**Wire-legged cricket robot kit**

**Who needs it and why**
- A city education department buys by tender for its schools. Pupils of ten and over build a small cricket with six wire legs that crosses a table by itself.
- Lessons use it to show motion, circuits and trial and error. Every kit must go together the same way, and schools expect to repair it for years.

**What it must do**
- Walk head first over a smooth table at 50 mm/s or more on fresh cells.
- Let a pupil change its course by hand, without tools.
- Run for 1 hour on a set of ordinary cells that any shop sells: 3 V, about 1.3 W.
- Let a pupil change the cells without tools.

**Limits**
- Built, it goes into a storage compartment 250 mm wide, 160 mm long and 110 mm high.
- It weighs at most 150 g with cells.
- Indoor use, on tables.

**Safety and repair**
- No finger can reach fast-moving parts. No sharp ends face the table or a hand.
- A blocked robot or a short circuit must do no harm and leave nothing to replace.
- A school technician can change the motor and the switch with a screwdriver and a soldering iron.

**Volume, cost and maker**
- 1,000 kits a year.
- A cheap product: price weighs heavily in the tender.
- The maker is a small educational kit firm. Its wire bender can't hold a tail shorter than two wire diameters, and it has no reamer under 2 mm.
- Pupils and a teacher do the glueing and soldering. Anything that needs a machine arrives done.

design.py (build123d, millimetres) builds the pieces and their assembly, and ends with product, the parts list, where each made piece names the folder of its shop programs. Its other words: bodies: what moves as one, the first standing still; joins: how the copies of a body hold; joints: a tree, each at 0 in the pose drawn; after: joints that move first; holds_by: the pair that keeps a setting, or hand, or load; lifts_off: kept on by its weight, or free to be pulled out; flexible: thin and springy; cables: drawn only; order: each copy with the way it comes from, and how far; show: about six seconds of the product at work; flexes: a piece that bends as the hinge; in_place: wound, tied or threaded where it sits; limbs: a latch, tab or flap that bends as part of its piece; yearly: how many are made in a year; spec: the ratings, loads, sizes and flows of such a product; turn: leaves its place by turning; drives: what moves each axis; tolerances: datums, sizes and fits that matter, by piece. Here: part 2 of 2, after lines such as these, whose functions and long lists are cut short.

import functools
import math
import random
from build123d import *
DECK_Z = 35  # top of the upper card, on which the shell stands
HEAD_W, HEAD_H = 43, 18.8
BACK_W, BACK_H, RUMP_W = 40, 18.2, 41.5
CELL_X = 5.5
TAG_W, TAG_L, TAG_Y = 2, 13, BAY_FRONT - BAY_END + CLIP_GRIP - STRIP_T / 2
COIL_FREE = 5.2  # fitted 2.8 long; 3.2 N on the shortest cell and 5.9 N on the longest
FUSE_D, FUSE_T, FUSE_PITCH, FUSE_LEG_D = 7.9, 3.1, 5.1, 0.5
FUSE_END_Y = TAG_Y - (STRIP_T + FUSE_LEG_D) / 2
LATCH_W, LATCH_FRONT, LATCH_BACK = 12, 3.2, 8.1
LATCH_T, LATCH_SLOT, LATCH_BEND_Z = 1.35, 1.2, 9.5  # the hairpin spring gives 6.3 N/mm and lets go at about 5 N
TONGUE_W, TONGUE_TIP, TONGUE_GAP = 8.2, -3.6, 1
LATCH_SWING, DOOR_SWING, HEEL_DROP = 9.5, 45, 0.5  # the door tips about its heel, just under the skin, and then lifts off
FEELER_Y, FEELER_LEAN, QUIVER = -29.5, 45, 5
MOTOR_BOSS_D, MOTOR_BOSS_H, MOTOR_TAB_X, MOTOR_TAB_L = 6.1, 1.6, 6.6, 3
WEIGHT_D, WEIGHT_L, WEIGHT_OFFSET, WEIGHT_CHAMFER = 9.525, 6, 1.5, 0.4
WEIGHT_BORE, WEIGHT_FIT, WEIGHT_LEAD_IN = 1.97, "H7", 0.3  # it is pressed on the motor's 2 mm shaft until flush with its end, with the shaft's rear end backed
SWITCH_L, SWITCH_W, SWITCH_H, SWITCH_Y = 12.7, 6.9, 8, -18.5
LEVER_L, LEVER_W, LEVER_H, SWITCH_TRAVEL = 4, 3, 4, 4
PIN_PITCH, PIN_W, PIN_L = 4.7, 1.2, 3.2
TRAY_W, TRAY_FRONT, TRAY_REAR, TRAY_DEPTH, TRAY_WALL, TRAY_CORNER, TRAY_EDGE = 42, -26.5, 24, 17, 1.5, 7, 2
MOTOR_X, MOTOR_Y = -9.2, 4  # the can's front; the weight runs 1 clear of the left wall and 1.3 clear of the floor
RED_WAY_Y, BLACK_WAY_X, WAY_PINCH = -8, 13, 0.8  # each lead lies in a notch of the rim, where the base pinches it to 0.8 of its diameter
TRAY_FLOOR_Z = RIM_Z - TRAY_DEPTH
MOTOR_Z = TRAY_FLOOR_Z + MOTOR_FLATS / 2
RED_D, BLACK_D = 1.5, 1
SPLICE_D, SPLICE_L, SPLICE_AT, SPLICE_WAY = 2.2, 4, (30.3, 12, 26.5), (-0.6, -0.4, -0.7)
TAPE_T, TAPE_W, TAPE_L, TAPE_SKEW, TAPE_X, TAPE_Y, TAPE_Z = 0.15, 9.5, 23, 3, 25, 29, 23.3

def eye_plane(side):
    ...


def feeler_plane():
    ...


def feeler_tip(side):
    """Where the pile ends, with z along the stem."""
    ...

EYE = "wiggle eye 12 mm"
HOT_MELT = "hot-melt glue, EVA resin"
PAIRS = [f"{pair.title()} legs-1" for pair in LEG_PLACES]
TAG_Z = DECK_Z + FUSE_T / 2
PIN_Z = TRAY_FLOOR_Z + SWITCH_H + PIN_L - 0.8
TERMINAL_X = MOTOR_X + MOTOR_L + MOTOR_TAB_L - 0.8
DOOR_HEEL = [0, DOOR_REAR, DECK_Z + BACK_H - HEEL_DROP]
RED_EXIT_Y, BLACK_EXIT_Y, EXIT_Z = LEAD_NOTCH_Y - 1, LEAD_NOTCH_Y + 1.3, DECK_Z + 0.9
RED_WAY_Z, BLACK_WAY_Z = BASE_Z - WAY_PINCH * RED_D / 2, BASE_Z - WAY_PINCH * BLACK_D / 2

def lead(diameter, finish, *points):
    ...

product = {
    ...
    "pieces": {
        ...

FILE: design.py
        "Minus contact": {"bought": f"clip-on battery spring contact AAA, minus, free length {COIL_FREE}, with solder tag", "material": "spring steel", "finish": "nickel", "grams": 0.4, "flexible": True},
        "Bridge contact": {"bought": f"clip-on dual battery spring contact AAA, free length {COIL_FREE}", "material": "spring steel", "finish": "nickel", "grams": 0.7, "flexible": True},
        "Fuse": {"bought": "resettable PTC fuse, radial, 0.5 A hold, 1 A trip", "material": "epoxy-coated polymer", "finish": "#d8a828 plastic", "grams": 0.3},
        "Eye": {"bought": EYE, "material": "PS", "finish": "white plastic", "grams": 0.11},
        "Pupil": {"bought": EYE, "material": "PS", "finish": "black plastic", "grams": 0.02},
        "Feeler stem": {"bought": "chenille stem 6 mm, cut to length", "material": "fabric pile on twisted wire", "finish": "#12e010 fabric", "grams": 0.5},
        "Glue bead": {"bought": HOT_MELT, "material": "resin", "finish": "#a0e880 plastic", "grams": 0.3},
        "Glue bed": {"bought": HOT_MELT, "material": "resin", "finish": "#b8b8a8 plastic", "grams": 0.65},
        "Hip glue": {"bought": HOT_MELT, "material": "resin", "finish": "#98a898 plastic", "grams": 0.13},
        "Splice": {"bought": "heat-shrink tube 2.4 mm, cut to length, over a soldered splice", "material": "PVC", "finish": "#66645a plastic", "grams": 0.02},
        "Tape flag": {"bought": "PVC insulating tape", "material": "PVC", "finish": "black plastic", "grams": 0.1},
    },
    "bodies": {"body": [], "rotor": ["Motor shaft-1", "Weight-1"], "slider": ["Switch lever-1"], "door": ["Battery door-1"], "feelers": ["Feeler stem-1", "Feeler disc-1", "Feeler disc-2"]},
    "joins": [
        *[[f"Glue bed-{k}", other, "glue"] for k, legs in enumerate(PAIRS, 1) for other in (legs, "Belly card-1", "Chassis card-1")],
        *[[f"Hip glue-{k + 1}", other, "glue"] for k in range(6) for other in (PAIRS[k // 2], "Shell-1")],
        ["Shell-1", "Chassis card-1", "glue"],
        ["Tray base-1", "Belly card-1", "glue"],
        ["Weight-1", "Motor shaft-1", "press"],
        ["Fuse-1", "Plus contact-1", "solder"],
        ["Fuse-1", "Chassis card-1", "glue"],  # silicone, which bears the heat of a tripped fuse
        *[[f"{kind} contact-1", "Shell-1", "snap"] for kind in ("Plus", "Minus", "Bridge")],
        *[[f"Eye-{k}", "Shell-1", "glue"] for k in (1, 2)],
        *[[f"Feeler disc-{k}", "Feeler stem-1", "glue"] for k in (1, 2)],
        ["Tape flag-1", "Belly card-1", "glue"],
        ["Glue bead-1", "Shell-1", "glue"],
        ["Glue bead-1", "Feeler stem-1", "glue"],
    ],
    "joints": [
        {"name": "rotor", "type": "hinge", "on": "body", "moves": "rotor", "at": [MOTOR_X, MOTOR_Y, MOTOR_Z], "axis": [-1, 0, 0]},
        # The switch's own detent keeps it on or off
        {"name": "switch", "type": "slide", "on": "body", "moves": "slider", "at": [0, SWITCH_Y, TRAY_FLOOR_Z], "axis": [1, 0, 0], "range": [0, SWITCH_TRAVEL], "holds_by": ["Switch lever-1", "Switch body-1"]},
        {"name": "door", "type": "hinge", "on": "body", "moves": "door", "at": DOOR_HEEL, "axis": [-1, 0, 0], "range": [0, DOOR_SWING], "after": {"latch": LATCH_SWING}, "holds_by": "hand", "lifts_off": True},
        {"name": "feelers", "type": "hinge", "on": "body", "moves": "feelers", "at": [0, FEELER_Y, DECK_Z + feeler_plane().origin.Z], "axis": [1, 0, 0], "range": [-QUIVER, QUIVER], "flexes": "Feeler stem-1"},
    ],
    "limbs": [
        {"name": "latch", "of": "Battery door-1", "box": [[-LATCH_W, TONGUE_TIP - 1, LATCH_BEND_Z], [LATCH_W, LATCH_BACK - LATCH_T - LATCH_SLOT, HEAD_H + 2]],
         "at": [0, LATCH_BACK - 1.5 * LATCH_T - LATCH_SLOT, DECK_Z + LATCH_BEND_Z], "axis": [-1, 0, 0], "range": [0, LATCH_SWING]},
    ],
    # The peak torque and the speed are what the motor gives on these cells, with the weight on its shaft
    "drives": [{"joint": "rotor", "by": ["Motor-1", "Motor shaft-1"], "rated": 0.0007, "peak": 0.002, "speed": 42000}],
    # One rail: 3 V from two AAA cells in series, through 2.4 ohm in all (motor 1.43, fuse 0.55, cells and leads 0.4). The switch is the motor's only driver and its stop.
    # It runs on 0.43 A at first and 0.28 A at the end, under the 0.5 A that the fuse holds. A stall draws 1.3 A and a short 3 A; both trip it.
    # A stall that stays under the 1 A of its trip, on tired cells, puts 1.4 W at most into the motor, which leaves the can under 75 C.
    # Plus contact, fuse, red lead with splice, end pin of the switch; middle pin, link, motor; motor, black lead, minus contact.
    # The link goes to the terminal that turns the weight anticlockwise, seen from the shaft's end: the robot then walks head first.
    "cables": [
        lead(RED_D, "#e0703c pvc",
             ((CELL_X + FUSE_PITCH, FUSE_END_Y, TAG_Z), (0, 1, 0)),
             ((BACK_W / 2, RED_EXIT_Y, EXIT_Z), (1, 0, 0)),
             ((26.5, RED_EXIT_Y, EXIT_Z + 0.6), (1, -0.05, -0.05)),
             ((32.3, 16.3, 32.3), (0.25, -0.55, -0.8)),
             (SPLICE_AT, SPLICE_WAY)),
        lead(RED_D, "#8c2a1e pvc",
             (SPLICE_AT, SPLICE_WAY),
             (Vector(SPLICE_AT) + Vector(SPLICE_WAY).normalized() * SPLICE_L / 2, SPLICE_WAY),
             ((26.3, 2, 23), (-0.1, -1, 0.05)),
             ((TRAY_W / 2, RED_WAY_Y, RED_WAY_Z), (-1, 0, 0)),
             ((TRAY_W / 2 - TRAY_WALL, RED_WAY_Y, RED_WAY_Z), (-1, 0, 0)),
             ((12, SWITCH_Y + 4, PIN_Z + 2.5), (-0.6, -1, -0.4)),
             ((PIN_PITCH, SWITCH_Y, PIN_Z), (-1, 0, -0.2))),
        lead(BLACK_D, "#8c2a1e pvc",
             ((0, SWITCH_Y, PIN_Z), (0.3, 0, 1)),
             ((PIN_PITCH + 1, SWITCH_Y, PIN_Z + 4), (1, 0, 0)),
             ((15.5, SWITCH_Y + 2, PIN_Z), (0.5, 0.7, -0.7)),
             ((TERMINAL_X, MOTOR_Y - MOTOR_TAB_X, MOTOR_Z), (0, 1, 0))),
        lead(BLACK_D, "black pvc",
             ((-CELL_X, TAG_Y, TAG_Z), (0, 1, 0)),
             ((3, BLACK_EXIT_Y, EXIT_Z), (1, 0, 0)),
             ((23, BLACK_EXIT_Y, EXIT_Z), (1, 0, 0)),
             ((31.5, 19.5, 31), (0.8, -0.6, -0.4)),
             ((38.5, 8.5, 29), (0, -1, -0.5)),
             ((31, 4.5, 23), (-1, 0.1, -0.5)),
             ((23, 13, 20.5), (0, 1, 0.1)),
             ((TAPE_X, TAPE_Y - TAPE_W / 2, TAPE_Z), (0, 1, 0)),
             ((TAPE_X, TAPE_Y, TAPE_Z), (0, 1, 0)),
             ((TAPE_X, TAPE_Y + TAPE_W / 2, TAPE_Z), (0, 1, 0)),
             (((TAPE_X + BLACK_WAY_X) / 2, TAPE_Y + TAPE_W / 2 + (TAPE_X - BLACK_WAY_X) / 2, BLACK_WAY_Z), (-1, 0, 0)),
             ((BLACK_WAY_X, TAPE_Y + TAPE_W / 2, BLACK_WAY_Z), (0, -1, 0)),
             ((BLACK_WAY_X, TRAY_REAR - TRAY_WALL, BLACK_WAY_Z), (0, -1, 0)),
             ((TERMINAL_X, MOTOR_Y + MOTOR_TAB_X, MOTOR_Z), (0, -1, -1))),
    ],
    "order": [
        {"put": ["Tray base-1"]},
        {"put": ["Belly card-1"], "from": [0, 0, 1], "travel": 20},
        {"put": PAIRS, "from": [0, 0, 1], "travel": 40},
        *[{"put": [f"Glue bed-{k}"], "in_place": "poured"} for k in (1, 2, 3)],
        {"put": ["Chassis card-1"], "from": [0, 0, 1], "travel": 30},
        {"group": "vibrator", "steps": [
            {"put": ["Motor-1", "Motor shaft-1"]},
            {"put": ["Weight-1"], "from": [-1, 0, 0], "travel": 15},
        ]},
        {"group": "drive", "steps": [
            {"put": ["Motor tray-1"]},
            {"put": ["Switch body-1", "Switch lever-1"], "from": [0, 0, 1], "travel": 25},
            {"put": ["@vibrator"], "from": [0, 0, 1], "travel": 25},
        ]},
        {"put": ["@drive"], "from": [0, 0, -1], "travel": 40},
        {"put": ["Tray screw-1", "Tray screw-2"], "from": [0, 0, -1], "travel": 20},
        {"group": "back", "steps": [
            {"put": ["Shell-1"]},
            {"put": ["Plus contact-1", "Minus contact-1", "Bridge contact-1"], "from": [0, 0, 1], "travel": 25},
            {"put": ["Fuse-1"], "from": [0, 0, -1], "travel": 15},
        ]},
        {"put": ["@back"], "from": [0, 0, 1], "travel": 30},
        {"put": [f"Hip glue-{k}" for k in range(1, 7)], "in_place": "poured"},
        {"put": ["Splice-1"], "in_place": "threaded"},
        {"put": ["Tape flag-1"], "in_place": "wound"},
        {"put": ["Cell-1", "Cell-2"], "from": [0, 0, 1], "travel": 25},
        {"put": ["Battery door-1"], "turn": {"at": DOOR_HEEL, "axis": [-1, 0, 0], "angle": DOOR_SWING}, "path": [[0, -3, 1], [0, 0, 25]]},
        *[{"put": [f"Eye-{k}", f"Pupil-{k}"], "from": list(eye_plane(side).z_dir), "travel": 20} for k, side in ((1, -1), (2, 1))],
        {"put": ["Feeler stem-1"], "from": [0, 0, 1], "travel": 30},
        {"put": ["Glue bead-1"], "in_place": "poured"},
        *[{"put": [f"Feeler disc-{k}"], "from": list(feeler_tip(side).z_dir), "travel": 20} for k, side in ((1, -1), (2, 1))],
    ],
    "show": [
        {"move": {"switch": SWITCH_TRAVEL}, "seconds": 0.5},
        *[{"move": {"rotor": 300 * k, "feelers": QUIVER * (-1) ** k * (k < 12)}, "seconds": 0.25, "steady": True} for k in range(1, 13)],
        {"move": {"switch": 0}, "seconds": 0.5},
        {"move": {"latch": LATCH_SWING}, "seconds": 0.4},
        {"move": {"door": DOOR_SWING}, "seconds": 0.7},
        {"move": {"door": 0}, "seconds": 0.6},
        {"move": {"latch": 0}, "seconds": 0.3},
    ],
    "tolerances": {"Weight": {"features": [{"at": [WEIGHT_OFFSET, 0, WEIGHT_L / 2], "size": WEIGHT_FIT}]}},
    "spec": {"grams": 113, "volts": 3, "watts": 1.3, "run_hours": 1},
}
